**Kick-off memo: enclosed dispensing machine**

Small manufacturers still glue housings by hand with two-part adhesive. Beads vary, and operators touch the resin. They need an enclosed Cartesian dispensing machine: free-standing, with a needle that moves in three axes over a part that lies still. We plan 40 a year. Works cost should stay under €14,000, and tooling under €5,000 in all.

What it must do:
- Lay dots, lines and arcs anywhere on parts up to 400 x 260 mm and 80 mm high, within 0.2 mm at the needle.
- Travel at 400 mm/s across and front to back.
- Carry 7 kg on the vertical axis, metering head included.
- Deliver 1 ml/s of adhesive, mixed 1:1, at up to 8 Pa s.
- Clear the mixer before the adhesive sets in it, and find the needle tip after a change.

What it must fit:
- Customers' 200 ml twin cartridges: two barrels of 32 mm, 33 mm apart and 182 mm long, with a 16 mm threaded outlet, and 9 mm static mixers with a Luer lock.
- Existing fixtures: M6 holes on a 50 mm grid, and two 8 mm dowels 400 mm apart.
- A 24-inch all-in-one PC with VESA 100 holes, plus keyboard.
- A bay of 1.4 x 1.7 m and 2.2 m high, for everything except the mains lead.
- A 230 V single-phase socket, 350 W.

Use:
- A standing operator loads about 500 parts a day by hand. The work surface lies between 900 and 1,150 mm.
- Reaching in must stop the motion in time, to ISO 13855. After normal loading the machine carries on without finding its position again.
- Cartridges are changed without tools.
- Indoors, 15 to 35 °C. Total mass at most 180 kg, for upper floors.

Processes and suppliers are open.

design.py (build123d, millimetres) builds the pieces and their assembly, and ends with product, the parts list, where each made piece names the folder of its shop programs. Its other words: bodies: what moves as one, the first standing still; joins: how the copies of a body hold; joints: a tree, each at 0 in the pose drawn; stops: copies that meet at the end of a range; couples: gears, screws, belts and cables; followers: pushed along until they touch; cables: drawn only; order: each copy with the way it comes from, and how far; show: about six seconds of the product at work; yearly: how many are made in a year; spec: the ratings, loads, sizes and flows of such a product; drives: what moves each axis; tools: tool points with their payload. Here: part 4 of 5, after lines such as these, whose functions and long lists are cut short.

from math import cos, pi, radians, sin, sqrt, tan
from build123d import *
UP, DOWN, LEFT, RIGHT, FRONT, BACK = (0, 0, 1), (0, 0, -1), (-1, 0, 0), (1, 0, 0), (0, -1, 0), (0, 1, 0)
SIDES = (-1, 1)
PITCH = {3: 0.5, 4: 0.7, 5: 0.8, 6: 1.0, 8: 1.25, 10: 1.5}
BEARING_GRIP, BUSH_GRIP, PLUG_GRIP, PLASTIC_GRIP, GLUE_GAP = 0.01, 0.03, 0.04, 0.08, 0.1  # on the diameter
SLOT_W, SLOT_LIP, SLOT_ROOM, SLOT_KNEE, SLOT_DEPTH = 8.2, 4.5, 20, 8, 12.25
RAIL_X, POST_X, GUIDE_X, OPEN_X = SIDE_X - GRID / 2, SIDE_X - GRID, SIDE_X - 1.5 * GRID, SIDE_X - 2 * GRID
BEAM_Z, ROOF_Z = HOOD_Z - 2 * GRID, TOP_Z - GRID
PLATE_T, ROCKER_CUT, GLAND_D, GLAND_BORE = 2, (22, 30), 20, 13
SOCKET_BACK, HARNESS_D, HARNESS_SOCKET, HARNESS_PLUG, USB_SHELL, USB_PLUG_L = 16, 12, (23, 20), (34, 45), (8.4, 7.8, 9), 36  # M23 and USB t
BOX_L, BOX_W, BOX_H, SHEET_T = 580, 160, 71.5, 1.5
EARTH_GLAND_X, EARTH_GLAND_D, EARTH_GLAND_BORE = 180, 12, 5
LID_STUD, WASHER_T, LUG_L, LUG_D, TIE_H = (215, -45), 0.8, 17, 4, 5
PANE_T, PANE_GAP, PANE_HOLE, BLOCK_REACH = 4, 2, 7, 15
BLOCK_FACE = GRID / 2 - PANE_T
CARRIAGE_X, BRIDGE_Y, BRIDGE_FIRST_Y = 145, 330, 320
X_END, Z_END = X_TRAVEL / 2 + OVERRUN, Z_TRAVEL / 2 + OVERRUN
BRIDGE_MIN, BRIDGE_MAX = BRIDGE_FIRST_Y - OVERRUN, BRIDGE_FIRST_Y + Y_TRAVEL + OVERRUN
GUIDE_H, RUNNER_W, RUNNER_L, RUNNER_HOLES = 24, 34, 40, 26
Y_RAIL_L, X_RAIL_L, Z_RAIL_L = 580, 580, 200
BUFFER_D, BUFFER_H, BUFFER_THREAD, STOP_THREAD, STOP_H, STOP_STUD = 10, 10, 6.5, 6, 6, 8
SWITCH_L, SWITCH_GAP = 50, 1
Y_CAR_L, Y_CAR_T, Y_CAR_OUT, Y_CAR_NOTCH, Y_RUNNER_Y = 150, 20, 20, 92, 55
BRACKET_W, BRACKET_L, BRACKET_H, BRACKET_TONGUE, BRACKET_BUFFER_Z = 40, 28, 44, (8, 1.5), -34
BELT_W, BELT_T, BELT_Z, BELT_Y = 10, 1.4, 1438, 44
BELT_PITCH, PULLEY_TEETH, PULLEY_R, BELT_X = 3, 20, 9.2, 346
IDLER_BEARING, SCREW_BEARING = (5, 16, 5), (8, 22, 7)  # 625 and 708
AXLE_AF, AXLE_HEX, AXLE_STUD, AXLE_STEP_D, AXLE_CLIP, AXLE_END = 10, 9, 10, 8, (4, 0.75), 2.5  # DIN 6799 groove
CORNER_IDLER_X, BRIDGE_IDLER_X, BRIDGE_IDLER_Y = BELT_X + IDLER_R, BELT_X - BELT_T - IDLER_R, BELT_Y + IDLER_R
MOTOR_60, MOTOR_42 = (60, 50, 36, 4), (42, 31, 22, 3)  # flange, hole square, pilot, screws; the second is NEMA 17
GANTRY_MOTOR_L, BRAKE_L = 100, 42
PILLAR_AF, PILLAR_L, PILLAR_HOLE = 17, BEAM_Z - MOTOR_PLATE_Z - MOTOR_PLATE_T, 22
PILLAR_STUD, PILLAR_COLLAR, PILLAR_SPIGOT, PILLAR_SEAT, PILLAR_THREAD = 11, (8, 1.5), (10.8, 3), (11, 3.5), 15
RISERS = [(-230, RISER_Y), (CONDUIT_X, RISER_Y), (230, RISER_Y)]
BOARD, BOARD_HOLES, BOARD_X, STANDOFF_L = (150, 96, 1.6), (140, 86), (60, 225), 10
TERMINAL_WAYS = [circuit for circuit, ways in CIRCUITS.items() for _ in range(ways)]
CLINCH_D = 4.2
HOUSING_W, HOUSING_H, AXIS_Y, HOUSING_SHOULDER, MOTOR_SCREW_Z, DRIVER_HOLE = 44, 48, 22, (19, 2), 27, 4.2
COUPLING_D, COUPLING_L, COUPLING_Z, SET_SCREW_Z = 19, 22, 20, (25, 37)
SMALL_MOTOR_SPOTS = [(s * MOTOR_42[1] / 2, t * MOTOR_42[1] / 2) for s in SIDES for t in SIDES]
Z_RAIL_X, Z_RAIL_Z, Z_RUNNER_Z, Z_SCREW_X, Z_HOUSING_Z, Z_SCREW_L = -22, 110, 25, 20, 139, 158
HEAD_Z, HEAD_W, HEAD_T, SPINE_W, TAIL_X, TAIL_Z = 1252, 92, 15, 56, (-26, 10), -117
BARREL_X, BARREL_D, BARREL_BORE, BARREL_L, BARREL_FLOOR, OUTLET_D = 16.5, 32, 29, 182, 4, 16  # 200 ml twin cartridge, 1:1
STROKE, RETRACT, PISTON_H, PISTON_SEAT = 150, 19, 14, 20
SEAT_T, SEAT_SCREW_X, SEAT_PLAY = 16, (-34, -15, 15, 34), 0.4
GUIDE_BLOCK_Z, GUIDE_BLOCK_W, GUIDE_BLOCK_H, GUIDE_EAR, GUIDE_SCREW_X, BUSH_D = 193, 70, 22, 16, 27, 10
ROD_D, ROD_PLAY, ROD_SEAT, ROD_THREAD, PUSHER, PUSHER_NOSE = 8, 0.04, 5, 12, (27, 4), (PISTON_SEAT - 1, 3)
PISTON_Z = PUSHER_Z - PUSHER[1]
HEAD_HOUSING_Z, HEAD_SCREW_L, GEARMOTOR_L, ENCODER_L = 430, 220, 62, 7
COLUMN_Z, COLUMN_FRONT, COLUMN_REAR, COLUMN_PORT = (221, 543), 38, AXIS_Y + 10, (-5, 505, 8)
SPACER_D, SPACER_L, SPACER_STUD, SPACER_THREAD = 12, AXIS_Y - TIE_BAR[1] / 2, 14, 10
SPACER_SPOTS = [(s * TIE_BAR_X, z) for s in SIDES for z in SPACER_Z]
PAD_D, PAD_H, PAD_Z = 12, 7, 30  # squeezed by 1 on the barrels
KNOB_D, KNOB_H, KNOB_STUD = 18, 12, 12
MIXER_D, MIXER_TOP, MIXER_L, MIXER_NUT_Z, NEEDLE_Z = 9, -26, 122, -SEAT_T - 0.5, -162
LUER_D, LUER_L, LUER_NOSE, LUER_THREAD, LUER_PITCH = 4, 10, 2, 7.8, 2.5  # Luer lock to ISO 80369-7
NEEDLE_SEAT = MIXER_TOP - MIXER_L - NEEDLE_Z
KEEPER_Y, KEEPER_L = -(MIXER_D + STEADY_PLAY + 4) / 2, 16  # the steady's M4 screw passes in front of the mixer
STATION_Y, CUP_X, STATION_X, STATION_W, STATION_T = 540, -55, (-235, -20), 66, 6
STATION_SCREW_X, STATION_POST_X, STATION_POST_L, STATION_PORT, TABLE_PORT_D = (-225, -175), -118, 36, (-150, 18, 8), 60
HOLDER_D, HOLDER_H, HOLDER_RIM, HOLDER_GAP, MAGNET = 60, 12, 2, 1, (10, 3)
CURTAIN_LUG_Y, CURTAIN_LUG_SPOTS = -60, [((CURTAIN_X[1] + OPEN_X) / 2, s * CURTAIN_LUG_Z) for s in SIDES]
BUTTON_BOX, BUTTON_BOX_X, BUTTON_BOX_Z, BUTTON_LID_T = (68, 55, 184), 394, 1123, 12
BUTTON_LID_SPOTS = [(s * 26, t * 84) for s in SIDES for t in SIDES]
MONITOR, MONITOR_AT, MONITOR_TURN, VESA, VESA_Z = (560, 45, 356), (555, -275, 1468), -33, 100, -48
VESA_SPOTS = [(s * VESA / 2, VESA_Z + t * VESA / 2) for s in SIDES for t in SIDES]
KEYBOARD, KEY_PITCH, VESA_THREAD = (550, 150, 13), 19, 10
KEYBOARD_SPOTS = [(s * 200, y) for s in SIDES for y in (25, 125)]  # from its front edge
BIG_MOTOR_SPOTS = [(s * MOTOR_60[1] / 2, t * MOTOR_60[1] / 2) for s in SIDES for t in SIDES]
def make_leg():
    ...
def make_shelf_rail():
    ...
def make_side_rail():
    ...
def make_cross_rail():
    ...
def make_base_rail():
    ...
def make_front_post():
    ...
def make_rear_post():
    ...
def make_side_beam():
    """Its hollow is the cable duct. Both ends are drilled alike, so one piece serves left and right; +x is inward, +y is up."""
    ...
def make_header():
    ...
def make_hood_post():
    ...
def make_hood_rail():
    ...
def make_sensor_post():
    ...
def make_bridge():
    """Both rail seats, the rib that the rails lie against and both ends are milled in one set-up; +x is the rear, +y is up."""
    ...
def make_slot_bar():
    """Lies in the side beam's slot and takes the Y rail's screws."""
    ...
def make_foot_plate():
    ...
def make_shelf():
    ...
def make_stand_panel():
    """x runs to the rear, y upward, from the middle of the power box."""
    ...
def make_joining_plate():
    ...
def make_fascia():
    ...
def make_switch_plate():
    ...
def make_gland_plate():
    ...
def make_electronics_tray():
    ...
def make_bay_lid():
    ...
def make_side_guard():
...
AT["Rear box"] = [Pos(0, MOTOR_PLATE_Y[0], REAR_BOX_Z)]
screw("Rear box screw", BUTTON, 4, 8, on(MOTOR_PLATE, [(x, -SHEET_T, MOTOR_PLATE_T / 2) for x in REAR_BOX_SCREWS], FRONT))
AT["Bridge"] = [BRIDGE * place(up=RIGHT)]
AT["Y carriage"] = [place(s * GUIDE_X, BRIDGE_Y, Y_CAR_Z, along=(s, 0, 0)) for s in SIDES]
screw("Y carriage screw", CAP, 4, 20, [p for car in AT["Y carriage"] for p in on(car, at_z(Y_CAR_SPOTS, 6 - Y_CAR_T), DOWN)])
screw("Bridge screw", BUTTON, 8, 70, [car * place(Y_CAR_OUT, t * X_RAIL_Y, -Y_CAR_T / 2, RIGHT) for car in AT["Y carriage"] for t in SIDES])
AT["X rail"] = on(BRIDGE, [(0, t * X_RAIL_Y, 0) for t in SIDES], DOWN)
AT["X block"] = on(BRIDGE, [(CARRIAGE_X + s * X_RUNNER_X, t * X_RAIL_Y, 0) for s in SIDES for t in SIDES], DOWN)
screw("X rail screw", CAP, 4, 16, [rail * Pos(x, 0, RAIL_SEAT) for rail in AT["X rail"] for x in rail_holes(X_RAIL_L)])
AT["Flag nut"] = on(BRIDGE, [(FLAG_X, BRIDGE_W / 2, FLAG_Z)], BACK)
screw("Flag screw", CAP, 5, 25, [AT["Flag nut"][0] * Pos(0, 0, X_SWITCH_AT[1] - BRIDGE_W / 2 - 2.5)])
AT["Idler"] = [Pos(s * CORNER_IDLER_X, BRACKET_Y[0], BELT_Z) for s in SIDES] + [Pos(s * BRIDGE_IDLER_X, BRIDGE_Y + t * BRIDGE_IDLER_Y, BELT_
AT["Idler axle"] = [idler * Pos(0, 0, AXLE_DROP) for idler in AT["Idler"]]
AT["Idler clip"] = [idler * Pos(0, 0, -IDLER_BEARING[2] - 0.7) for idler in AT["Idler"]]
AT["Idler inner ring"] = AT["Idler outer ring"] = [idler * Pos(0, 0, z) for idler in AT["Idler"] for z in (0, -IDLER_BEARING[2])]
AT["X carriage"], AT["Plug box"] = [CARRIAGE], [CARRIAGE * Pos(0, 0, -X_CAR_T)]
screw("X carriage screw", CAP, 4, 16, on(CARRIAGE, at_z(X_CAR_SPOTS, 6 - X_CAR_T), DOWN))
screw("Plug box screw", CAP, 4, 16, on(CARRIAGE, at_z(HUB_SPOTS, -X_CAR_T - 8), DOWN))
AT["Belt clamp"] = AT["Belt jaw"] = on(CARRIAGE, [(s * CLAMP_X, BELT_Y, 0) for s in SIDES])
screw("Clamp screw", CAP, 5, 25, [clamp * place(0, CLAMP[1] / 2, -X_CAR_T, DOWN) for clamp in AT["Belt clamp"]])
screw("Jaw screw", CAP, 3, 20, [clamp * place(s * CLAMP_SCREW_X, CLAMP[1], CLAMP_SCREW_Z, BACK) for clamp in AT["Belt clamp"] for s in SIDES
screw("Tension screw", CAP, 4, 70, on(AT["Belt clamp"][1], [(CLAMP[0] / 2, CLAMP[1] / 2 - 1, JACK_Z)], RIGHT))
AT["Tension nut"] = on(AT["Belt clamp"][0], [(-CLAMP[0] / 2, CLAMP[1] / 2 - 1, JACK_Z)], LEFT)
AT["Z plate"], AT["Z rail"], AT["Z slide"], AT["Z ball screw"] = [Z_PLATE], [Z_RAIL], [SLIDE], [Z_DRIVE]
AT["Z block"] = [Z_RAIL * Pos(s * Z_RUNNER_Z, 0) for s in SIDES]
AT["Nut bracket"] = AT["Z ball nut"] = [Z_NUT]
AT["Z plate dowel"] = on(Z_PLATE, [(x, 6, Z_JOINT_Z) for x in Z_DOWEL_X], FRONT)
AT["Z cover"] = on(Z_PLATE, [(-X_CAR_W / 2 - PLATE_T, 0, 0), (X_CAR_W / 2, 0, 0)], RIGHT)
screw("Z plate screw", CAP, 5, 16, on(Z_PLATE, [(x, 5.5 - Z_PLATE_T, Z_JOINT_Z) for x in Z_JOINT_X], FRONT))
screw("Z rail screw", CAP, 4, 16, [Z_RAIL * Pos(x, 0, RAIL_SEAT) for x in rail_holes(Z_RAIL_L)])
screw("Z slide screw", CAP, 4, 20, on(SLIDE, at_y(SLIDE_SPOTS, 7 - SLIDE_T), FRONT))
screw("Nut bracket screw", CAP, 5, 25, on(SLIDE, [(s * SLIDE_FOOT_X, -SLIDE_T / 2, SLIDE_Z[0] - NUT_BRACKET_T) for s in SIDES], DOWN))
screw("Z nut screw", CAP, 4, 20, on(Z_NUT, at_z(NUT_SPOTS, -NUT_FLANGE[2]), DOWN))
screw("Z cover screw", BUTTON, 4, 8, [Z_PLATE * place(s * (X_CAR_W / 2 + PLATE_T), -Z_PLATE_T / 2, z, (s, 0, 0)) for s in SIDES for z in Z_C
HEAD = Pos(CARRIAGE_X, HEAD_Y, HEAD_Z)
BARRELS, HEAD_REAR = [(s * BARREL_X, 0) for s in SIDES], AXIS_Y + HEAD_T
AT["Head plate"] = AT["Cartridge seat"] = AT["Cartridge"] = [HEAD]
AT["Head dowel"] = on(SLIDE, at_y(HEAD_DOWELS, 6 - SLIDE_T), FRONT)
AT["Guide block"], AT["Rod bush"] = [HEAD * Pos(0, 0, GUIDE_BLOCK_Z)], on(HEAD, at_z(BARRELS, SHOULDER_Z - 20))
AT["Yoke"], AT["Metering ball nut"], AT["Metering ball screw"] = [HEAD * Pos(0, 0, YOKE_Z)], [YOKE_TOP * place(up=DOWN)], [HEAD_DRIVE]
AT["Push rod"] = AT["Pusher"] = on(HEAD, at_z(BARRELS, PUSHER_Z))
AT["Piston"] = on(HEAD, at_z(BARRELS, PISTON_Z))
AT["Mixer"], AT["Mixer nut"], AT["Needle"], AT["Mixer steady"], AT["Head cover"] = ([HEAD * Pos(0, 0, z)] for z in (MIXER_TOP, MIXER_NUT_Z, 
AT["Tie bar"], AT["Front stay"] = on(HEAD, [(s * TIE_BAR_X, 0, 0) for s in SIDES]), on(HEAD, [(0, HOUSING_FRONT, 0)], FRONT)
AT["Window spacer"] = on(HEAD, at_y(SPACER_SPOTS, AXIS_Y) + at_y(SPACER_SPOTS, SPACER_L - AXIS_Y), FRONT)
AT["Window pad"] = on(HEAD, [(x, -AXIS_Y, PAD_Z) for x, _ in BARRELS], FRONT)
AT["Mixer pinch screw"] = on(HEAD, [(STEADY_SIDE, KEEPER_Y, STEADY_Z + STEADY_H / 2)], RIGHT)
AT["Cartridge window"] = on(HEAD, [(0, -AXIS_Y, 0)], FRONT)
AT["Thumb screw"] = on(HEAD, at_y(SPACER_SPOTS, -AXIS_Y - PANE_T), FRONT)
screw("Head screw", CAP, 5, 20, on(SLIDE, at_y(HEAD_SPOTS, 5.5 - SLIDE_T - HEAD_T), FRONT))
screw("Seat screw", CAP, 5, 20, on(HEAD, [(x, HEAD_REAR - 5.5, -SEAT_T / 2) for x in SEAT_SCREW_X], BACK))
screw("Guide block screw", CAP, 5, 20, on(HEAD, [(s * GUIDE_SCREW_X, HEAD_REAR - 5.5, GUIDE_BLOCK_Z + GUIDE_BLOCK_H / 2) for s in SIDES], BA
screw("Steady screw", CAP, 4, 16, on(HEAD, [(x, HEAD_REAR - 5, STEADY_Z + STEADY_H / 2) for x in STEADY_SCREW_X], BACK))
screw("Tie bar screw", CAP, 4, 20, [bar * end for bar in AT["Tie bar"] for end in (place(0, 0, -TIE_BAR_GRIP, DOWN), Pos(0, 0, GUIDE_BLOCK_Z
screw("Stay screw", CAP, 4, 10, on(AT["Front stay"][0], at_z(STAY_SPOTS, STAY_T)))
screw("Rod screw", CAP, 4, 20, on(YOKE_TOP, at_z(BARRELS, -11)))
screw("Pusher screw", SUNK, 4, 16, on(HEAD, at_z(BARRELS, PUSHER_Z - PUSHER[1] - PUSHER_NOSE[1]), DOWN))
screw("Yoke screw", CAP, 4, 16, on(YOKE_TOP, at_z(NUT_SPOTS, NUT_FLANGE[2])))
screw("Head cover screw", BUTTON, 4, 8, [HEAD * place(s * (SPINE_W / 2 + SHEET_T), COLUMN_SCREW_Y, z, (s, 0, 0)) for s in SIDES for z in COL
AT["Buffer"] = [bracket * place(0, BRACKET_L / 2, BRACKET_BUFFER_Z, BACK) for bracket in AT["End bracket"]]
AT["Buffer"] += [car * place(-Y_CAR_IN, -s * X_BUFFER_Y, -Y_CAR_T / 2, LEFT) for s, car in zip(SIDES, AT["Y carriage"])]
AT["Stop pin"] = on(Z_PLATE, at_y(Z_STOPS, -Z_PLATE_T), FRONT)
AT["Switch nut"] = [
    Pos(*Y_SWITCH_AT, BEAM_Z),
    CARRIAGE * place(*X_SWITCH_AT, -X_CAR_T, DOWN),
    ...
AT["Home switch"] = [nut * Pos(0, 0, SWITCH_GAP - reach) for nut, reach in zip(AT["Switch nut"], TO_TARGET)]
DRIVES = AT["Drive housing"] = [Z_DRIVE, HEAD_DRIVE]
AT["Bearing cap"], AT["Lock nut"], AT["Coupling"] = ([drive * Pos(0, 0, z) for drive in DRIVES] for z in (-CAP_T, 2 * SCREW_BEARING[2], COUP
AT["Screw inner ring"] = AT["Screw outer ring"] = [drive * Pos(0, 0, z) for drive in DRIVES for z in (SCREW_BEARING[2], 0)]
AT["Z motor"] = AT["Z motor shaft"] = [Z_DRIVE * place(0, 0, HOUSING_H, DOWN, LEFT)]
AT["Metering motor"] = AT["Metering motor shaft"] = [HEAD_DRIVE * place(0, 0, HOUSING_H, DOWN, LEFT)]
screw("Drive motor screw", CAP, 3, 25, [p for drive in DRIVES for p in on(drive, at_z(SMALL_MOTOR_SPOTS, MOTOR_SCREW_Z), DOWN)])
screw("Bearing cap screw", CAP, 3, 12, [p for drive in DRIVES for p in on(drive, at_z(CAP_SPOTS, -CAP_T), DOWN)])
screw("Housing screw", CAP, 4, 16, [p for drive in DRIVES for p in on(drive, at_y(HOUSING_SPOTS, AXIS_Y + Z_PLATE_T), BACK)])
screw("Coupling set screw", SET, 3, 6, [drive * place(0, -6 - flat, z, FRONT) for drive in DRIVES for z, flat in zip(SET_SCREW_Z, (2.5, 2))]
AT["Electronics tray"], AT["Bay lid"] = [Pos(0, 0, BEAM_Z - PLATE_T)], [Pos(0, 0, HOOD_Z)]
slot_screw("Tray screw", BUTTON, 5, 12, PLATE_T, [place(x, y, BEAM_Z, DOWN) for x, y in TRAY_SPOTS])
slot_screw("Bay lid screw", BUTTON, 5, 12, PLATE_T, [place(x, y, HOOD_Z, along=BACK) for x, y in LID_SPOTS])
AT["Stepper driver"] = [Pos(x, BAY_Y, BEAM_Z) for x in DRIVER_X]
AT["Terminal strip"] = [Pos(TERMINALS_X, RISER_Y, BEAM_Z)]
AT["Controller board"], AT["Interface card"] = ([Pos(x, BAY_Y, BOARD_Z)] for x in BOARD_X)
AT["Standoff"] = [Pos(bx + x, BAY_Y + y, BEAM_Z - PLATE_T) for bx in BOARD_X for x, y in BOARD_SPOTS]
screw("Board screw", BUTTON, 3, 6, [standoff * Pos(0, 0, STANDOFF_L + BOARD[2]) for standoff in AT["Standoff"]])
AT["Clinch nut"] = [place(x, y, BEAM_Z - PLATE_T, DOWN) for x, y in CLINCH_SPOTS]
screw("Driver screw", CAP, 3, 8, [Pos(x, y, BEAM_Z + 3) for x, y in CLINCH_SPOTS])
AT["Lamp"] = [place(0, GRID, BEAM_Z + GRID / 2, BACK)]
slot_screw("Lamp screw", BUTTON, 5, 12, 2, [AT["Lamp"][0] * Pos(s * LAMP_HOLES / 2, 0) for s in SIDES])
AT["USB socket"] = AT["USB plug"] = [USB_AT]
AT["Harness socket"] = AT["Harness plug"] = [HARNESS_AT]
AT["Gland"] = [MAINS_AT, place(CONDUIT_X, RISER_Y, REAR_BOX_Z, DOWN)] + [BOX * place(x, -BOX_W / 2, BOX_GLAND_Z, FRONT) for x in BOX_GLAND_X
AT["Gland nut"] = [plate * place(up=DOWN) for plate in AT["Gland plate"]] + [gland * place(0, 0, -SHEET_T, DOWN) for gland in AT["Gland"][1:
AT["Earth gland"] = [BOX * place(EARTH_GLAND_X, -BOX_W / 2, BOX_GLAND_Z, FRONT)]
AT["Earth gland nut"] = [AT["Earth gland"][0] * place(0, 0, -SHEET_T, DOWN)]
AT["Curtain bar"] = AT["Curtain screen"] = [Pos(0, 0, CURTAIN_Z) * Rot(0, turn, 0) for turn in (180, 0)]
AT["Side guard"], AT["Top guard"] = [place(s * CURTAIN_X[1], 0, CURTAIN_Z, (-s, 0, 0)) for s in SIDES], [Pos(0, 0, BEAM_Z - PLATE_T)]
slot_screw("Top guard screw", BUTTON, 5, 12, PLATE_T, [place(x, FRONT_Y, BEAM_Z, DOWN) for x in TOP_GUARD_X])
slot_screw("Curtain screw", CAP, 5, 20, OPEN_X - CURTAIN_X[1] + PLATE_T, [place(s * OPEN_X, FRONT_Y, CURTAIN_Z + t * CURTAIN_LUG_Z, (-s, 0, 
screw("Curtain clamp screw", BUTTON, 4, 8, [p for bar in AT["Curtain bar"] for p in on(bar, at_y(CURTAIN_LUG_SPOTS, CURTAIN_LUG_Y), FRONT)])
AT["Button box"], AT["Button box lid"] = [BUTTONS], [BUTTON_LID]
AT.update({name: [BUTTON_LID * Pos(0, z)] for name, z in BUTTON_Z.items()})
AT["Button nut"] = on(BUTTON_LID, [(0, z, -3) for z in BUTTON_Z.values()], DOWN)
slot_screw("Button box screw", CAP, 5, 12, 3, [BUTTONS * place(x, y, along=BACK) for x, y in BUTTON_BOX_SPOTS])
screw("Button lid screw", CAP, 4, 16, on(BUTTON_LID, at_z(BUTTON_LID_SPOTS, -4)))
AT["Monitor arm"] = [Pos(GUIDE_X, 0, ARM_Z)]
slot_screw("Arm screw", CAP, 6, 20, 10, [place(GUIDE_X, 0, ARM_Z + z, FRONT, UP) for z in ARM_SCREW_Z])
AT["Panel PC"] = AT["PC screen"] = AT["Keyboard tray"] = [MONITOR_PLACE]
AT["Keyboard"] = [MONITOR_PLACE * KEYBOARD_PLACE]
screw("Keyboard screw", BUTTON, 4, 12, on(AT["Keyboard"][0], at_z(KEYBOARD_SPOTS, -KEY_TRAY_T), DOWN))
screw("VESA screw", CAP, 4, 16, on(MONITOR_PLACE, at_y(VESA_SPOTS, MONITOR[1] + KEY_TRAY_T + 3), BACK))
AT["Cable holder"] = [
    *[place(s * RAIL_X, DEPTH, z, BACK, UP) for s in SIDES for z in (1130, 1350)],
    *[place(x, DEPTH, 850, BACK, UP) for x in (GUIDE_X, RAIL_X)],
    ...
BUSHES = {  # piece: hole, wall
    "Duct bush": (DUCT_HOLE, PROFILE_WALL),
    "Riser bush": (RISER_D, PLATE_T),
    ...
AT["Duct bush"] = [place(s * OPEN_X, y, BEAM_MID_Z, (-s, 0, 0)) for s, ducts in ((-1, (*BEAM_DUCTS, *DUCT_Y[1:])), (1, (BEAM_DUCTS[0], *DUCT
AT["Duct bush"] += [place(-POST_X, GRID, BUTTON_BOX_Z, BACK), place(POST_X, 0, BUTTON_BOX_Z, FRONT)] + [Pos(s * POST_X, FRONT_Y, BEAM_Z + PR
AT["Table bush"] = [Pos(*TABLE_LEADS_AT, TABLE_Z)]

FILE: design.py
AT["Riser bush"] = [Pos(x, y, BEAM_Z) for x, y in RISERS]
AT["Station bush"] = [STATION * Pos(STATION_PORT[0] - CUP_X, STATION_PORT[1], STATION_T)]
AT["Head bush"] = on(HEAD, [(SPINE_W / 2 + SHEET_T, *COLUMN_PORT[:2])], RIGHT)


def placed(name, piece):
    return [spot * piece for spot in AT[name]]


def screws(name):
    standard, d, length = SCREWS[name]
    return placed(name, {CAP: make_cap_screw, BUTTON: make_button_screw, SUNK: make_sunk_screw, SET: make_set_screw}[standard](d, length))


if __name__ == "__main__":
    assembly = Compound(children=[
        *placed("Leg", make_leg()),  # Leg
        *placed("Shelf rail", make_shelf_rail()),  # Shelf rail
        *placed("Side rail", make_side_rail()),  # Side rail
        *placed("Cross rail", make_cross_rail()),  # Cross rail
        *placed("Base rail", make_base_rail()),  # Base rail
        *placed("Front post", make_front_post()),  # Front post
        *placed("Rear post", make_rear_post()),  # Rear post
        *placed("Side beam", make_side_beam()),  # Side beam
        *placed("Header", make_header()),  # Header
        *placed("Hood post", make_hood_post()),  # Hood post
        *placed("Hood rail", make_hood_rail()),  # Hood rail
        *placed("Corner cube", make_corner_cube()),  # Corner cube
        *placed("Corner cap", make_corner_cap()),  # Corner cap
        *placed("Fascia", make_fascia()),  # Fascia
        *placed("Switch plate", make_switch_plate()),  # Switch plate
        *placed("Gland plate", make_gland_plate()),  # Gland plate
        *placed("Main switch", make_main_switch()),  # Main switch
        *placed("Joining plate", make_joining_plate()),  # Joining plate
        *placed("Hood bracket", make_hood_bracket()),  # Hood bracket
        *placed("Hammer nut M5", make_hammer_nut(5)),  # Hammer nut M5
        *placed("Hammer nut M6", make_hammer_nut(6)),  # Hammer nut M6
        *placed("Foot plate", make_foot_plate()),  # Foot plate
        *placed("Levelling foot", make_levelling_foot()),  # Levelling foot

        *placed("Foot nut", make_nut(10, 16, 5)),  # Foot nut
        *placed("Shelf", make_shelf()),  # Shelf
        *placed("Stand panel", make_stand_panel()),  # Stand panel
        *placed("Socket strip", make_socket_strip()),  # Socket strip
        *placed("Test rod", make_test_rod()),  # Test rod
        *placed("Test rod chain", make_test_rod_chain()),  # Test rod chain
        *placed("Eye screw", make_eye_screw()),  # Eye screw
        *placed("Power box", make_power_box()),  # Power box
        *placed("Power box lid", make_power_box_lid()),  # Power box lid
        *placed("Box spacer", make_spacer(BOX_H - SHEET_T)),  # Box spacer
        *placed("Box stud", make_sleeve(4, 0, 12)),  # Box stud
        *placed("Earth stud", make_sleeve(4, 0, 12)),  # Earth stud
        *placed("Earth lock washer", make_sleeve(8, 4.3, WASHER_T)),  # Earth lock washer
        *placed("Earth lug", make_earth_lug(8, 4.3)),  # Earth lug
        *placed("Earthing plate", make_earthing_plate()),  # Earthing plate
        *placed("Frame lock washer", make_sleeve(11, 6.4, WASHER_T)),  # Frame lock washer
        *placed("Frame earth lug", make_earth_lug(11, 6.4)),  # Frame earth lug
        *placed("Earth nut", make_nut(4, 7, 3.2)),  # Earth nut
        *placed("Stud nut", make_nut(4, 7, 3.2)),  # Stud nut
        *placed("Mounting rail", make_din_rail()),  # Mounting rail
        *placed("Drive supply", make_din_unit("Drive supply")),  # Drive supply
        *placed("Logic supply", make_din_unit("Logic supply")),  # Logic supply
        *placed("Safety relay", make_din_unit("Safety relay")),  # Safety relay
        *placed("Contactor", make_din_unit("Contactor")),  # Contactor
        *placed("Terminal row", make_din_unit("Terminal row", 40)),  # Terminal row
        *placed("Earth terminal", make_din_unit("Earth terminal", 40)),  # Earth terminal
        *placed("Cable holder", make_cable_holder()),  # Cable holder
        *placed("Mains inlet", make_mains_inlet()),  # Mains inlet
        *placed("Mains plug", make_mains_plug()),  # Mains plug
        *placed("Gland", make_gland()),  # Gland
        *placed("Gland nut", make_nut(GLAND_D, 24, 5)),  # Gland nut
        *placed("Harness socket", make_harness_socket()),  # Harness socket
        *placed("Harness plug", make_harness_plug()),  # Harness plug
        *placed("USB socket", make_usb_socket()),  # USB socket
        *placed("USB plug", make_usb_plug()),  # USB plug
        *placed("Earth gland", make_gland(EARTH_GLAND_D, EARTH_GLAND_BORE)),  # Earth gland
        *placed("Earth gland nut", make_nut(EARTH_GLAND_D, 17, 5)),  # Earth gland nut
        *placed("Table", make_table()),  # Table
        *placed("Station plate", make_station_plate()),  # Station plate
        *placed("Purge motor", make_stepper(MOTOR_42, 34, 5)),  # Purge motor
        *placed("Purge motor shaft", make_motor_shaft(5, 13.5)),  # Purge motor shaft
        *placed("Cup holder", make_cup_holder()),  # Cup holder
        *placed("Purge cup", make_purge_cup()),  # Purge cup
        *placed("Cup magnet", make_sleeve(MAGNET[0], 0, MAGNET[1])),  # Cup magnet
        *placed("Sensor post", make_sensor_post()),  # Sensor post
        *placed("Sensor plate", make_sensor_plate()),  # Sensor plate
        *placed("Needle sensor", make_needle_sensor()),  # Needle sensor
        *placed("Side pane", make_side_pane()),  # Side pane
        *placed("Rear pane", make_rear_pane()),  # Rear pane
        *placed("Hood side pane", make_hood_side_pane()),  # Hood side pane
        *placed("Hood end pane", make_hood_end_pane()),  # Hood end pane
        *placed("Roof pane", make_roof_pane()),  # Roof pane
        *placed("Pane block", make_pane_block()),  # Pane block
        *placed("Y rail", make_guide_rail(Y_RAIL_L)),  # Y rail
        *placed("Slot bar", make_slot_bar()),  # Slot bar
        *placed("Y block", make_guide_runner()),  # Y block
        *placed("End bracket", make_end_bracket()),  # End bracket
        *placed("Motor plate", make_motor_plate()),  # Motor plate
        *placed("Pillar", make_pillar()),  # Pillar
        *placed("Gantry motor", make_stepper(MOTOR_60, GANTRY_MOTOR_L, 8, tail=BRAKE_L)),  # Gantry motor
        *placed("Gantry motor shaft", make_motor_shaft(8, 24)),  # Gantry motor shaft
        *placed("Pulley", make_pulley()),  # Pulley
        *placed("Belt side length", make_belt_side_length()),  # Belt side length
        *placed("Belt front length", make_belt_length(-BELT_X - BELT_T, BELT_X + BELT_T, BRIDGE_Y - BRIDGE_IDLER_Y, BRIDGE_Y)),  # Belt front length
        *placed("Belt left end", make_belt_end(-1)),  # Belt left end
        *placed("Belt right end", make_belt_end(1)),  # Belt right end
        *placed("Guide cover left", make_guide_cover_left()),  # Guide cover left
        *placed("Guide cover right", make_guide_cover_right()),  # Guide cover right
        *placed("Rear box", make_rear_box()),  # Rear box
        *placed("Bridge", make_bridge()),  # Bridge
        *placed("Y carriage", make_y_carriage()),  # Y carriage
        *placed("X rail", make_guide_rail(X_RAIL_L)),  # X rail
        *placed("X block", make_guide_runner()),  # X block
        *placed("Flag nut", make_nut(5, 8, 4.7)),  # Flag nut
        *placed("Idler", make_idler()),  # Idler
        *placed("Idler axle", make_idler_axle()),  # Idler axle
        *placed("Idler clip", make_e_clip()),  # Idler clip
        *placed("Idler inner ring", make_inner_ring(*IDLER_BEARING)),  # Idler inner ring
        *placed("Idler outer ring", make_outer_ring(*IDLER_BEARING)),  # Idler outer ring
        *placed("Buffer", make_buffer()),  # Buffer
        *placed("Stop pin", make_stop_pin()),  # Stop pin
        *placed("Home switch", make_sleeve(8, 0, SWITCH_L)),  # Home switch
        *placed("Switch nut", make_nut(8, 13, 4)),  # Switch nut
        *placed("X carriage", make_x_carriage()),  # X carriage
        *placed("Plug box", make_plug_box()),  # Plug box
        *placed("Belt clamp", make_belt_clamp()),  # Belt clamp
        *placed("Belt jaw", make_belt_jaw()),  # Belt jaw
        *placed("Tension nut", make_lock_nut()),  # Tension nut
        *placed("Z plate", make_z_plate()),  # Z plate
        *placed("Z plate dowel", make_dowel(3, 14)),  # Z plate dowel
        *placed("Z rail", make_guide_rail(Z_RAIL_L)),  # Z rail
        *placed("Z block", make_guide_runner()),  # Z block
        *placed("Z slide", make_z_slide()),  # Z slide
        *placed("Nut bracket", make_nut_bracket()),  # Nut bracket
        *placed("Z ball screw", make_ball_screw(Z_SCREW_L)),  # Z ball screw
        *placed("Z ball nut", make_ball_nut()),  # Z ball nut
        *placed("Z motor", make_stepper(MOTOR_42, 64, 5, 16)),  # Z motor
        *placed("Z motor shaft", make_motor_shaft(5, 16)),  # Z motor shaft
        *placed("Z cover", make_z_cover()),  # Z cover
        *placed("Drive housing", make_drive_housing()),  # Drive housing
        *placed("Bearing cap", make_bearing_cap()),  # Bearing cap
        *placed("Screw inner ring", make_inner_ring(*SCREW_BEARING)),  # Screw inner ring
        *placed("Screw outer ring", make_outer_ring(*SCREW_BEARING)),  # Screw outer ring
        *placed("Lock nut", make_nut(8, 13, 4)),  # Lock nut
        *placed("Coupling", make_coupling()),  # Coupling
        *placed("Head plate", make_head_plate()),  # Head plate
        *placed("Head dowel", make_dowel(4, 14)),  # Head dowel
        *placed("Cartridge seat", make_cartridge_seat()),  # Cartridge seat
        *placed("Guide block", make_guide_block()),  # Guide block
        *placed("Tie bar", make_tie_bar()),  # Tie bar
        *placed("Front stay", make_front_stay()),  # Front stay
        *placed("Rod bush", make_sleeve(BUSH_D + BUSH_GRIP, ROD_D, 20)),  # Rod bush
        *placed("Yoke", make_yoke()),  # Yoke
        *placed("Push rod", make_push_rod()),  # Push rod
        *placed("Pusher", make_pusher()),  # Pusher
        *placed("Metering ball screw", make_ball_screw(HEAD_SCREW_L)),  # Metering ball screw
        *placed("Metering ball nut", make_ball_nut()),  # Metering ball nut
        *placed("Metering motor", make_stepper(MOTOR_42, GEARMOTOR_L, 5, 16, ENCODER_L)),  # Metering motor
        *placed("Metering motor shaft", make_motor_shaft(5, 16)),  # Metering motor shaft
        *placed("Head cover", make_head_cover()),  # Head cover
        *placed("Cartridge", make_cartridge()),  # Cartridge
        *placed("Piston", make_piston()),  # Piston
        *placed("Mixer", make_mixer()),  # Mixer
        *placed("Mixer nut", make_mixer_nut()),  # Mixer nut
        *placed("Needle", make_needle()),  # Needle
        *placed("Mixer steady", make_mixer_steady()),  # Mixer steady
        *placed("Mixer pinch screw", make_knurled_screw()),  # Mixer pinch screw
        *placed("Window spacer", make_window_spacer()),  # Window spacer
        *placed("Cartridge window", make_cartridge_window()),  # Cartridge window
        *placed("Window pad", make_window_pad()),  # Window pad
        *placed("Thumb screw", make_thumb_screw()),  # Thumb screw
        *placed("Electronics tray", make_electronics_tray()),  # Electronics tray
        *placed("Bay lid", make_bay_lid()),  # Bay lid
        *placed("Stepper driver", make_driver()),  # Stepper driver
        *placed("Terminal strip", make_terminal_strip()),  # Terminal strip
        *placed("Controller board", make_controller_board()),  # Controller board
        *placed("Interface card", make_interface_card()),  # Interface card
        *placed("Standoff", make_sleeve(CLINCH_D, 3, STANDOFF_L)),  # Standoff
        *placed("Clinch nut", make_clinch_nut()),  # Clinch nut
        *placed("Lamp", make_lamp()),  # Lamp
        *placed("Duct bush", make_cable_bush(*BUSHES["Duct bush"])),  # Duct bush
        *placed("Riser bush", make_cable_bush(*BUSHES["Riser bush"])),  # Riser bush
        *placed("Table bush", make_cable_bush(*BUSHES["Table bush"])),  # Table bush
        *placed("Station bush", make_cable_bush(*BUSHES["Station bush"])),  # Station bush
        *placed("Head bush", make_cable_bush(*BUSHES["Head bush"])),  # Head bush
        *placed("Curtain bar", make_curtain_bar()),  # Curtain bar
        *placed("Curtain screen", make_curtain_screen()),  # Curtain screen
        *placed("Side guard", make_side_guard()),  # Side guard
        *placed("Top guard", make_top_guard()),  # Top guard
        *placed("Button box", make_button_box()),  # Button box
        *placed("Button box lid", make_button_lid()),  # Button box lid
        *placed("Emergency stop", make_button(36, 30)),  # Emergency stop
        *placed("Key switch", make_button(20, 12, key=True)),  # Key switch
        *placed("Reset button", make_button(22, 12)),  # Reset button
        *placed("Start button", make_button(36, 22)),  # Start button
        *placed("Button nut", make_sleeve(28, 22, 6)),  # Button nut
        *placed("Monitor arm", make_monitor_arm()),  # Monitor arm
        *placed("Panel PC", make_panel_pc()),  # Panel PC
        *placed("PC screen", make_pc_screen()),  # PC screen
        *placed("Keyboard tray", make_keyboard_tray()),  # Keyboard tray
        *placed("Keyboard", make_keyboard()),  # Keyboard
        *screws("Corner screw"),  # Corner screw
        *screws("Shelf rail screw"),  # Shelf rail screw
        *screws("Leg screw"),  # Leg screw
        *screws("Bearer screw"),  # Bearer screw
        *screws("Post foot screw"),  # Post foot screw
        *screws("Post head screw"),  # Post head screw
        *screws("Header screw"),  # Header screw
        *screws("Hood post screw"),  # Hood post screw
        *screws("End plate screw"),  # End plate screw
        *screws("Joining screw"),  # Joining screw
        *screws("Hood foot screw"),  # Hood foot screw
        *screws("Hood bracket screw"),  # Hood bracket screw
        *screws("Foot plate screw"),  # Foot plate screw
        *screws("Shelf screw"),  # Shelf screw
        *screws("Panel screw"),  # Panel screw
        *screws("Strip screw"),  # Strip screw
        *screws("Box screw"),  # Box screw
        *screws("Box lid screw"),  # Box lid screw
        *screws("Frame earth screw"),  # Frame earth screw
        *screws("Table screw"),  # Table screw
        *screws("Station screw"),  # Station screw
        *screws("Purge motor screw"),  # Purge motor screw
        *screws("Cup keeper screw"),  # Cup keeper screw
        *screws("Holder set screw"),  # Holder set screw
        *screws("Sensor post screw"),  # Sensor post screw
        *screws("Sensor plate screw"),  # Sensor plate screw
        *screws("Sensor screw"),  # Sensor screw
        *screws("Pane screw"),  # Pane screw
        *screws("Y rail screw"),  # Y rail screw
        *screws("End bracket screw"),  # End bracket screw
        *screws("Pillar screw"),  # Pillar screw
        *screws("Gantry motor screw"),  # Gantry motor screw
        *screws("Pulley set screw"),  # Pulley set screw
        *screws("Guide cover screw"),  # Guide cover screw
        *screws("Rear box screw"),  # Rear box screw
        *screws("Y carriage screw"),  # Y carriage screw
        *screws("Bridge screw"),  # Bridge screw
        *screws("X rail screw"),  # X rail screw
        *screws("Flag screw"),  # Flag screw
        *screws("X carriage screw"),  # X carriage screw
        *screws("Plug box screw"),  # Plug box screw
        *screws("Clamp screw"),  # Clamp screw
        *screws("Jaw screw"),  # Jaw screw
        *screws("Tension screw"),  # Tension screw
        *screws("Z plate screw"),  # Z plate screw
        *screws("Z rail screw"),  # Z rail screw
        *screws("Z slide screw"),  # Z slide screw
        *screws("Nut bracket screw"),  # Nut bracket screw
        *screws("Z nut screw"),  # Z nut screw
        *screws("Z cover screw"),  # Z cover screw
        *screws("Head screw"),  # Head screw
        *screws("Seat screw"),  # Seat screw
        *screws("Guide block screw"),  # Guide block screw
        *screws("Steady screw"),  # Steady screw
        *screws("Tie bar screw"),  # Tie bar screw
        *screws("Stay screw"),  # Stay screw
        *screws("Rod screw"),  # Rod screw
        *screws("Pusher screw"),  # Pusher screw
        *screws("Yoke screw"),  # Yoke screw
        *screws("Head cover screw"),  # Head cover screw
        *screws("Drive motor screw"),  # Drive motor screw
        *screws("Bearing cap screw"),  # Bearing cap screw
        *screws("Housing screw"),  # Housing screw
        *screws("Coupling set screw"),  # Coupling set screw
        *screws("Tray screw"),  # Tray screw
        *screws("Bay lid screw"),  # Bay lid screw
        *screws("Board screw"),  # Board screw
        *screws("Driver screw"),  # Driver screw
        *screws("Lamp screw"),  # Lamp screw
        *screws("Curtain screw"),  # Curtain screw
        *screws("Curtain clamp screw"),  # Curtain clamp screw
        *screws("Top guard screw"),  # Top guard screw
        *screws("Button box screw"),  # Button box screw
        *screws("Button lid screw"),  # Button lid screw
        *screws("Arm screw"),  # Arm screw
        *screws("Keyboard screw"),  # Keyboard screw
        *screws("VESA screw"),  # VESA screw
    ])


# ---------------------------------------------------------------- pieces


def made(material, finish, *names, **more):
    return {name: {"folder": name.lower().replace(" ", "_"), "material": material, "finish": finish, **more} for name in names}


def bought(what, finish=None, grams=None, material=None, threads=None):
    return {key: value for key, value in dict(bought=what, finish=finish, grams=grams, material=material, threads=threads).items() if value}


def thread(d, start, end, male=False, pitch=None):
    return {"male": male, "d": d, "pitch": pitch or PITCH[d], "from": list(start), "to": list(end)}


def upright_threads(d, spots, z0, z1, **kind):
    return [thread(d, (x, y, z0), (x, y, z1), **kind) for x, y in spots]


ON_AXIS = [(0, 0)]
EXTRUSION, PLATE, SHEET = "aluminium 6063-T6", "aluminium 6061-T6", "aluminium 5052-H32"
GUIDE = "linear guide size 15 with ball chain, short blocks, rail {} long".format
BALL_SCREW = "ball screw 12 x 4 with flange nut, {} long, end machined".format
GANTRY_MOTOR = "five-phase stepper motor 60 mm, 0.83 N m, 1.4 A, 270 N radial at 20 mm, with 24 V spring-applied brake, 0.8 N m in 15 ms"
Z_MOTOR = "five-phase stepper motor NEMA 17, 0.24 N m, 1.4 A, shaft 5 x 16, with 24 V spring-applied brake, 0.22 N m"
METERING_MOTOR = "five-phase stepper motor NEMA 17, 1.4 A, with 5:1 planetary gearbox, 0.7 N m, shaft 5 x 16, and magnetic encoder"
PURGE_MOTOR = "five-phase stepper motor NEMA 17, 0.13 N m, 0.75 A, shaft cut to 13.5"
THRUST_BEARING = "angular contact ball bearing 708 A, 8 x 22 x 7, sealed, matched back to back"
BELT = "toothed belt 3M x 10, glass-corded polyurethane, open length"
CURTAIN = "safety light curtain type 4, 14 mm resolution, 8 ms, 440 high, 24 V 4 W, with flat brackets 90 long"
CARTRIDGE = "twin cartridge 200 ml 1:1 with pistons"
TEST_ROD = "light curtain test rod 14 mm, with bead chain and ring"
PC = "all-in-one PC 24 inch, 230 V 65 W"
BRIGHT_SCREWS = ("End plate screw", "Pane screw", "Curtain clamp screw", "Button lid screw")
RUNNER_THREADS = upright_threads(4, [(0, s * RUNNER_HOLES / 2) for s in SIDES], GUIDE_H, GUIDE_H - 8)
SMALL_MOTOR_THREADS = upright_threads(3, SMALL_MOTOR_SPOTS, 0, -5.5)
SCREW_END = upright_threads(8, ON_AXIS, 2 * SCREW_BEARING[2] + 5, 2 * SCREW_BEARING[2] - 1, male=True, pitch=1)
GLAND_THREAD = upright_threads(GLAND_D, ON_AXIS, 0, -8, male=True, pitch=1.5)
BUTTON_THREAD = upright_threads(22, ON_AXIS, 0, -12, male=True, pitch=1)

PIECES = {
    **made(EXTRUSION, "aluminium", "Leg", "Shelf rail", "Side rail", "Cross rail", "Base rail", "Front post", "Rear post", "Side beam", "Header", "Hood post", "Hood rail", "Sensor post", "Bridge"),
    **made(SHEET, "aluminium", "Fascia", "Switch plate", "Gland plate", "Joining plate", "Bay lid", "Side guard", "Top guard", "Sensor plate", "Z cover", "Guide cover left", "Guide cover right", "Rear box", "Head cover"),
    **made(SHEET, "#b4b6b4 paint", "Shelf", "Stand panel"),
    **made(SHEET, "black paint", "Keyboard tray"),
    **made("galvanised steel DX51D", "zinc steel", "Electronics tray", "Power box", "Power box lid"),
    **made("mild steel S235", "blackened steel", "Foot plate", "Front stay"),
    **made("mild steel S235", "zinc steel", "Slot bar", "Bearing cap"),
    **made("free-cutting steel 11SMnPb30", "zinc steel", "Pillar", threads=upright_threads(6, ON_AXIS, PILLAR_L + PILLAR_STUD, PILLAR_L + PILLAR_COLLAR[1] + 2, male=True)),
    **made("PC", "clear", "Side pane", "Rear pane", "Hood side pane", "Hood end pane", "Roof pane", "Cartridge window"),
    **made(PLATE, "aluminium", "Table", "Motor plate", "X carriage", "Belt clamp", "Belt jaw", "Z plate", "Z slide", "Nut bracket", "Drive housing", "Cartridge seat", "Tie bar", "Yoke", "Station plate", "Idler", "Cup holder"),
    **made(PLATE, "aluminium", "End bracket", threads=upright_threads(6, [(s * (GUIDE_X - CORNER_IDLER_X), 0) for s in SIDES], -BRACKET_H, AXLE_STUD + 2 - BRACKET_H)),
    **made(PLATE, "aluminium", "Y carriage", threads=upright_threads(6, [(BRIDGE_IDLER_X - GUIDE_X, s * BRIDGE_IDLER_Y) for s in SIDES], -Y_CAR_T, AXLE_STUD + 2 - Y_CAR_T)),
    **made(PLATE, "black anodised aluminium", "Guide block", "Mixer steady"),
    **made(PLATE, "black anodised aluminium", "Head plate", threads=[thread(5, (x, AXIS_Y, z), (x, HEAD_REAR, z)) for x, z in SPACER_SPOTS]),
    **made(PLATE, "#1e9be6 anodised aluminium", "Window spacer", threads=[thread(5, (0, 0, -SPACER_STUD), (0, 0, -2), True), thread(5, (0, 0, SPACER_L), (0, 0, SPACER_L - SPACER_THREAD))]),
    **made(PLATE, "#1e9be6 anodised aluminium", "Thumb screw", threads=upright_threads(5, ON_AXIS, -KNOB_STUD, -2, male=True)),
    **made("stainless steel 303", "stainless steel", "Idler axle", threads=upright_threads(6, ON_AXIS, AXLE_STUD, 2, male=True)),
    **made("stainless steel 303", "stainless steel", "Push rod"),
    **made("acetal (POM)", "white plastic", "Pusher"),
    **made("acetal (POM)", "black plastic", "Purge cup"),
    **made("FR4", "green", "Controller board", "Interface card"),
    **{name: bought(f"{standard} M{d}x{length}", "zinc steel" if name in BRIGHT_SCREWS else None) for name, (standard, d, length) in SCREWS.items()},
    "Mixer pinch screw": bought(f"knurled screw DIN 653, M4 x {KEEPER_L}", "blackened steel", 7, "steel", upright_threads(4, ON_AXIS, 0, -KEEPER_L, male=True)),
    "Window pad": bought(f"FOOT {PAD_D}x{PAD_H}", "clear"),
    **{f"Hammer nut M{d}": bought(f"hammer nut slot 8, M{d}", "zinc steel", 4, "steel", upright_threads(d, ON_AXIS, -2, -SLOT_LIP - 5)) for d in (5, 6)},
    "Foot nut": bought("ISO4035 M10"),
    "Stud nut": bought("ISO4032 M4"),
    "Tension nut": bought("ISO10511 M4"),
    "Flag nut": bought("ISO4032 M5"),
    "Lock nut": bought("ISO4035 M8x1"),
    "Switch nut": bought("ISO4035 M8x1"),
    "Earth nut": bought("ISO4032 M4"),
    "Earth stud": bought("STUD M4x12"),
    "Earth lock washer": bought("toothed lock washer DIN 6798 A, M4", "zinc steel", 0.2, "steel"),
    "Earth lug": bought("ring terminal DIN 46234, M4, 1.5 mm2", "zinc steel", 0.8, "copper"),
    "Earthing plate": bought("toothed earthing plate 20 x 20 x 3 for slot 8, M6", "zinc steel", 8, "steel"),
    "Frame lock washer": bought("toothed lock washer DIN 6798 A, M6", "zinc steel", 0.4, "steel"),
    "Frame earth lug": bought("ring terminal DIN 46234, M6, 1.5 to 2.5 mm2", "zinc steel", 1, "copper"),
    "Cable holder": bought("snap-in cable tie holder for slot 8", "black plastic", 2, "PA6"),
    "Clinch nut": bought("CLINCH M3"),
    **{name: bought(f"snap-in cable bush, hole {hole}, wall {wall}", "black plastic", None, "PA6") for name, (hole, wall) in BUSHES.items()},
    "Box stud": bought("STUD M4x12"),
    "Standoff": bought(f"STANDOFF M3x{STANDOFF_L}"),
    "Z plate dowel": bought("ISO2338 3x14"),
    "Head dowel": bought("ISO2338 4x14"),
    "Idler clip": bought("DIN6799 4"),
    "Cup magnet": bought("MAGNET 10x3"),
    "Idler inner ring": bought("BEARING 625"),
    "Idler outer ring": bought("BEARING 625"),
    "Screw inner ring": bought(THRUST_BEARING, "steel", 4, "steel"),
    "Screw outer ring": bought(THRUST_BEARING, "steel", 8, "steel"),
    "Corner cube": bought("corner cube 40 x 40 for three profiles", "dark grey paint", 105, "aluminium"),
    "Corner cap": bought("cover cap for corner cube 40 x 40", "black plastic", 13, "PA6"),
    "Hood bracket": bought("die-cast angle bracket 28 x 28 for slot 8", "aluminium", 19, "aluminium"),
    "Pane block": bought("quarter-turn panel clip block for slot 8, with M5 nut", "black plastic", 16, "PA6-GF30", [thread(5, (0, BLOCK_FACE, BLOCK_REACH), (0, BLOCK_FACE - 11, BLOCK_REACH))]),
    "Levelling foot": bought("levelling foot 75, steel stem M10", "black plastic", 140, "steel", upright_threads(10, ON_AXIS, 80, 30, male=True)),
    "Eye screw": bought("eye screw M6", "zinc steel", 11, "steel", upright_threads(6, ON_AXIS, 0, -10, male=True)),
    "Test rod": bought(TEST_ROD, "black plastic", 58, "acetal (POM)"),
    "Test rod chain": bought(TEST_ROD, "stainless steel", 12, "stainless steel"),
    "Box spacer": bought("hexagon spacer M4 x 70", "zinc steel", 28, "steel", upright_threads(4, ON_AXIS, 0, 12) + upright_threads(4, ON_AXIS, BOX_H - SHEET_T, BOX_H - SHEET_T - 12)),
    "Gland": bought("cable gland M20 x 1.5", "black plastic", 8, "PA6", GLAND_THREAD),
    "Harness socket": bought("panel socket M23, 19 poles, 8 A, M20 x 1.5, with wire tails", "nickel", 45, "brass", GLAND_THREAD + upright_threads(HARNESS_SOCKET[0], ON_AXIS, HARNESS_SOCKET[1], 6, male=True, pitch=1)),
    "Harness plug": bought("angled plug M23, 19 poles, 8 A, with cable clamp", "nickel", 110, "zinc", upright_threads(HARNESS_SOCKET[0], ON_AXIS, 8, HARNESS_SOCKET[1], pitch=1)),
    "USB socket": bought("panel socket USB type B, M20 x 1.5, with a lead and a five-pole GH plug of 8 x 4", "black plastic", 20, None, GLAND_THREAD),
    "USB plug": bought("USB cable with type B plug", "black plastic", 10),
    "Gland nut": bought("gland lock nut M20 x 1.5", "black plastic", 1.2, "PA6", upright_threads(GLAND_D, ON_AXIS, 0, 5, pitch=1.5)),
    "Earth gland": bought("cable gland M12 x 1.5", "black plastic", 3, "PA6", upright_threads(EARTH_GLAND_D, ON_AXIS, 0, -8, male=True, pitch=1.5)),
    "Earth gland nut": bought("gland lock nut M12 x 1.5", "black plastic", 0.8, "PA6", upright_threads(EARTH_GLAND_D, ON_AXIS, 0, 5, pitch=1.5)),
    **{f"{axis} rail": bought(GUIDE(length), "steel", round(1.3 * length), "steel") for axis, length in (("Y", Y_RAIL_L), ("X", X_RAIL_L), ("Z", Z_RAIL_L))},
    **{f"{axis} block": bought(GUIDE(length), "steel", 90, "steel", RUNNER_THREADS) for axis, length in (("Y", Y_RAIL_L), ("X", X_RAIL_L), ("Z", Z_RAIL_L))},
    "Buffer": bought("polyurethane buffer 10 x 10, 90 Shore A, with M4 stud", "black rubber", 2, "rubber", upright_threads(4, ON_AXIS, 0, -5, male=True)),
    "Stop pin": bought("stop pin 10 x 6, hardened steel in a urethane jacket, M6", "dark grey plastic", 4, "steel", upright_threads(STOP_THREAD, ON_AXIS, 0, -STOP_STUD, male=True)),

    "Home switch": bought("inductive proximity switch M8 x 1, 2 mm on all metals, 24 V PNP", "stainless steel", 12, None, upright_threads(8, ON_AXIS, 0, SWITCH_L, male=True, pitch=1)),
    "Gantry motor": bought(GANTRY_MOTOR, "black paint", 1130, "steel", upright_threads(4, BIG_MOTOR_SPOTS, 0, -7.5)),
    "Gantry motor shaft": bought(GANTRY_MOTOR, "steel", 17, "steel"),
    "Z motor": bought(Z_MOTOR, "black paint", 480, "steel", SMALL_MOTOR_THREADS),
    "Z motor shaft": bought(Z_MOTOR, "steel", 6, "steel"),
    "Metering motor": bought(METERING_MOTOR, "black paint", 470, "steel", SMALL_MOTOR_THREADS),
    "Metering motor shaft": bought(METERING_MOTOR, "steel", 6, "steel"),
    "Purge motor": bought(PURGE_MOTOR, "black paint", 210, "steel", SMALL_MOTOR_THREADS),
    "Purge motor shaft": bought(PURGE_MOTOR, "steel", 5, "steel"),
    "Pulley": bought("toothed pulley 3M, 20 teeth, bore 8", "aluminium", 12, "aluminium", [thread(3, (0, -9, -BELT_W / 2 - 5.5), (0, -4, -BELT_W / 2 - 5.5))]),
    **{name: bought(BELT, "black rubber", None, "rubber") for name in ("Belt side length", "Belt front length", "Belt left end", "Belt right end")},
    "Z ball screw": bought(BALL_SCREW(Z_SCREW_L), "steel", 140, "steel", SCREW_END),
    "Z ball nut": bought(BALL_SCREW(Z_SCREW_L), "steel", 110, "steel"),
    "Metering ball screw": bought(BALL_SCREW(HEAD_SCREW_L), "steel", 190, "steel", SCREW_END),
    "Metering ball nut": bought(BALL_SCREW(HEAD_SCREW_L), "steel", 110, "steel"),
    "Coupling": bought("beam coupling 19 x 22, bores 5 and 6", "aluminium", 14, "aluminium", [thread(3, (0, -COUPLING_D / 2, z - COUPLING_Z), (0, -3, z - COUPLING_Z)) for z in SET_SCREW_Z]),
    "Rod bush": bought("sintered bronze bush 8 x 10 x 20", "bronze", 4, "sintered bronze"),
    "Plug box": bought("plug distribution box for two motors, brake, encoder and three switches", "grey paint", 260),
    "Cartridge": bought(CARTRIDGE, "white plastic", 62, "PP"),
    "Piston": bought(CARTRIDGE, "white plastic", 7, "PP"),
    "Mixer": bought("static mixer 6.4 mm, 16 elements of 6, 122 long, Luer lock outlet", "#2f9a72 plastic", 4, "PP", upright_threads(LUER_THREAD, ON_AXIS, LUER_NOSE - MIXER_L, LUER_L + 0.5 - MIXER_L, pitch=LUER_PITCH)),
    "Mixer nut": bought("mixer retaining nut M16 x 1.5", "dark grey plastic", 3, "PP", upright_threads(OUTLET_D, ON_AXIS, 0, MIXER_TOP - MIXER_NUT_Z, pitch=1.5)),
    "Needle": bought("dispensing needle 11 G, bore 2.4, with Luer lock hub", "stainless steel", 0.6, "PP", upright_threads(LUER_THREAD, ON_AXIS, NEEDLE_SEAT + LUER_L, NEEDLE_SEAT + LUER_NOSE, male=True, pitch=LUER_PITCH)),
    "Mounting rail": bought("mounting rail EN 60715, 35 x 7.5", "zinc steel", 150, "steel"),
    "Drive supply": bought("rail power supply 230 V to 48 V 150 W, clip-on", "dark grey plastic", 310),
    "Logic supply": bought("rail power supply 230 V to 24 V 60 W, clip-on", "dark grey plastic", 190),
    "Safety relay": bought("safety relay 24 V, two zones of two channels, solid-state outputs 2 A in 5 ms, feedback loop, manual reset, clip-on", "yellow plastic", 230),
    "Contactor": bought("contactor 24 V coil, 230 V 20 A, with mirror contact, clip-on", "light grey plastic", 120),
    "Terminal row": bought("row of feed-through terminals 2.5 mm2, clip-on", "grey plastic", 130),
    "Earth terminal": bought("earth terminal 4 mm2, four ways, clip-on", "#9acd32 plastic", 20),
    "Mains inlet": bought("snap-in mains inlet C14 with fuse 4 A and filter, 230 V", "black plastic", 55),
    "Mains plug": bought("mains cord with C13 plug, 230 V 10 A", "black plastic", 30),
    "Main switch": bought("snap-in rocker switch, two poles, lit, 230 V 16 A", "red plastic", 14),
    "Socket strip": bought("socket strip, three earthed outlets, 230 V, with RCD 30 mA", "black plastic", 280),
    "Stepper driver": bought("five-phase microstep driver, 48 V, 2.8 A, with 24 V logic supply, safe torque off in two channels, encoder input and alarm output", "black paint", 130),
    "Terminal strip": bought(f"terminal strip, {len(TERMINAL_WAYS)} ways of 1.5 mm2, 10 A, with bridges and green-yellow earth ways", "grey plastic", 160),
    "Lamp": bought("LED bar lamp 24 V 6 W", "white plastic", 160),
    "Needle sensor": bought("needle sensor with two class 2 laser barriers, 24 V", "black plastic", 110),
    "Curtain bar": bought(CURTAIN, "black paint", 640, "aluminium", [thread(4, (x, CURTAIN_LUG_Y, z), (x, CURTAIN_LUG_Y + 10, z)) for x, z in CURTAIN_LUG_SPOTS]),
    "Curtain screen": bought(CURTAIN, "#f0b414 plastic", 70),
    "Button box": bought("control station enclosure, four holes of 22", "light grey plastic", 120, "PC", upright_threads(4, BUTTON_LID_SPOTS, BUTTON_BOX[1] - BUTTON_LID_T, BUTTON_BOX[1] - BUTTON_LID_T - 12)),
    "Button box lid": bought("lid of control station enclosure, four holes of 22", "grey plastic", 55, "PC"),
    "Emergency stop": bought("emergency stop button 22 mm, two break contacts, 24 V", "red plastic", 45, None, BUTTON_THREAD),
    "Key switch": bought("key switch 22 mm, 24 V", "black plastic", 45, None, BUTTON_THREAD),
    "Reset button": bought("lit push button 22 mm, 24 V", "#3ce6d2 plastic", 30, None, BUTTON_THREAD),
    "Start button": bought("mushroom push button 22 mm, 24 V", "black plastic", 35, None, BUTTON_THREAD),
    "Button nut": bought("ring nut M22 x 1", "black plastic", 2, "PA6", upright_threads(22, ON_AXIS, 0, 6, pitch=1)),
    "Monitor arm": bought("monitor arm VESA 100, 12 kg, with wall plate", "black paint", 1400, "aluminium"),
    "Panel PC": bought(PC, "black plastic", 4700, None, [thread(4, (x, MONITOR[1], z), (x, MONITOR[1] - VESA_THREAD, z)) for x, z in VESA_SPOTS]),
    "PC screen": bought(PC, "#46505a plastic", 400),
    "Keyboard": bought("wireless keyboard with touch pad and four M4 brass inserts", "black plastic", 650, None, upright_threads(4, KEYBOARD_SPOTS, 0, 9)),
}
PIECES["Cartridge"]["threads"] = upright_threads(OUTLET_D, ON_AXIS, MIXER_TOP, 2 - SEAT_T, male=True, pitch=1.5)


# ---------------------------------------------------------------- links and joints


def copy(name, *numbers):
    """The names of these copies of a piece, or of all."""
    return [f"{name}-{k}" for k in numbers or range(1, len(AT[name]) + 1)]


def every(*names):
    return [c for name in names for c in copy(name)]


def point(base, x=0, y=0, z=0):
    return [round(v, 3) + 0.0 for v in (base * Pos(x, y, z)).position]


def heading(base, way=UP):
    return [round(b - a, 4) + 0.0 for a, b in zip(base.position, (base * Pos(*way)).position)]


def drive_copies(k):
    """The standing and the turning copies of screw drive k."""
    four, two = range(4 * k - 3, 4 * k + 1), (2 * k - 1, 2 * k)
    standing = copy("Drive housing", k) + copy("Bearing cap", k) + copy("Screw outer ring", *two) + copy("Bearing cap screw", *four) + copy("Drive motor screw", *four) + copy("Housing screw", *four)
    return standing, copy("Screw inner ring", *two) + copy("Lock nut", k) + copy("Coupling", k) + copy("Coupling set screw", *two)


IDLERS = range(1, len(AT["Idler"]) + 1)
PLUNGER = every("Yoke", "Yoke screw", "Metering ball nut", "Push rod", "Rod screw", "Pusher", "Pusher screw")
BODIES = {
    "frame": [],
    "bridge": every("Bridge", "Y carriage", "Y block", "Y carriage screw", "Bridge screw", "X rail", "X rail screw", "Flag nut", "Flag screw", "Belt front length")
    + copy("Buffer", 5, 6) + copy("Idler axle", *IDLERS[2:]) + copy("Idler clip", *IDLERS[2:]) + copy("Idler inner ring", *range(5, 13)),
    "carriage": every("X carriage", "X block", "X carriage screw", "Plug box", "Plug box screw", "Belt clamp", "Belt jaw", "Clamp screw", "Jaw screw", "Tension screw", "Tension nut",
                      "Belt left end", "Belt right end", "Z plate", "Z plate dowel", "Z plate screw", "Z rail", "Z rail screw", "Z motor", "Z cover", "Z cover screw", "Stop pin")
    + drive_copies(1)[0] + copy("Home switch", 2, 3) + copy("Switch nut", 2, 3),
    "head": every("Z block", "Z slide", "Z slide screw", "Nut bracket", "Nut bracket screw", "Z ball nut", "Z nut screw", "Head plate", "Head dowel", "Head screw", "Cartridge seat", "Seat screw",
                  "Guide block", "Guide block screw", "Rod bush", "Metering motor", "Head cover", "Head cover screw", "Head bush", "Cartridge", "Mixer", "Mixer nut", "Needle",
                  "Mixer steady", "Steady screw", "Mixer pinch screw", "Window spacer", "Cartridge window", "Window pad", "Thumb screw", "Tie bar", "Tie bar screw", "Front stay", "Stay screw")
    + drive_copies(2)[0] + copy("Home switch", 4) + copy("Switch nut", 4),
    "plunger": PLUNGER,
    **{f"piston {k}": copy("Piston", k) for k in (1, 2)},
    **{f"{side} motor": copy("Gantry motor shaft", k) + copy("Pulley", k) + copy("Pulley set screw", k) for k, side in ((1, "left"), (2, "right"))},
    "z screw": every("Z ball screw", "Z motor shaft") + drive_copies(1)[1],
    "metering screw": every("Metering ball screw", "Metering motor shaft") + drive_copies(2)[1],
    "cup": every("Purge motor shaft", "Cup holder", "Holder set screw", "Cup magnet", "Purge cup", "Cup keeper screw"),
    **{f"idler {k}": copy("Idler", k) + copy("Idler outer ring", 2 * k - 1, 2 * k) for k in IDLERS},
}
Y_RANGE, X_RANGE = [BRIDGE_MIN - BRIDGE_Y, BRIDGE_MAX - BRIDGE_Y], [-X_END - CARRIAGE_X, X_END - CARRIAGE_X]
PISTON_RANGE = [z - PISTON_Z for z in (BARREL_FLOOR + PISTON_H, BARREL_L)]  # from the barrel's floor to its mouth


def slide(name, base, moves, at, axis, limits):
    return {"name": name, "type": "slide", "on": base, "moves": moves, "at": point(at), "axis": axis, "range": limits}


def spindle(name, base, at):
    return {"name": name, "type": "hinge", "on": base, "moves": name, "at": point(at), "axis": UP}
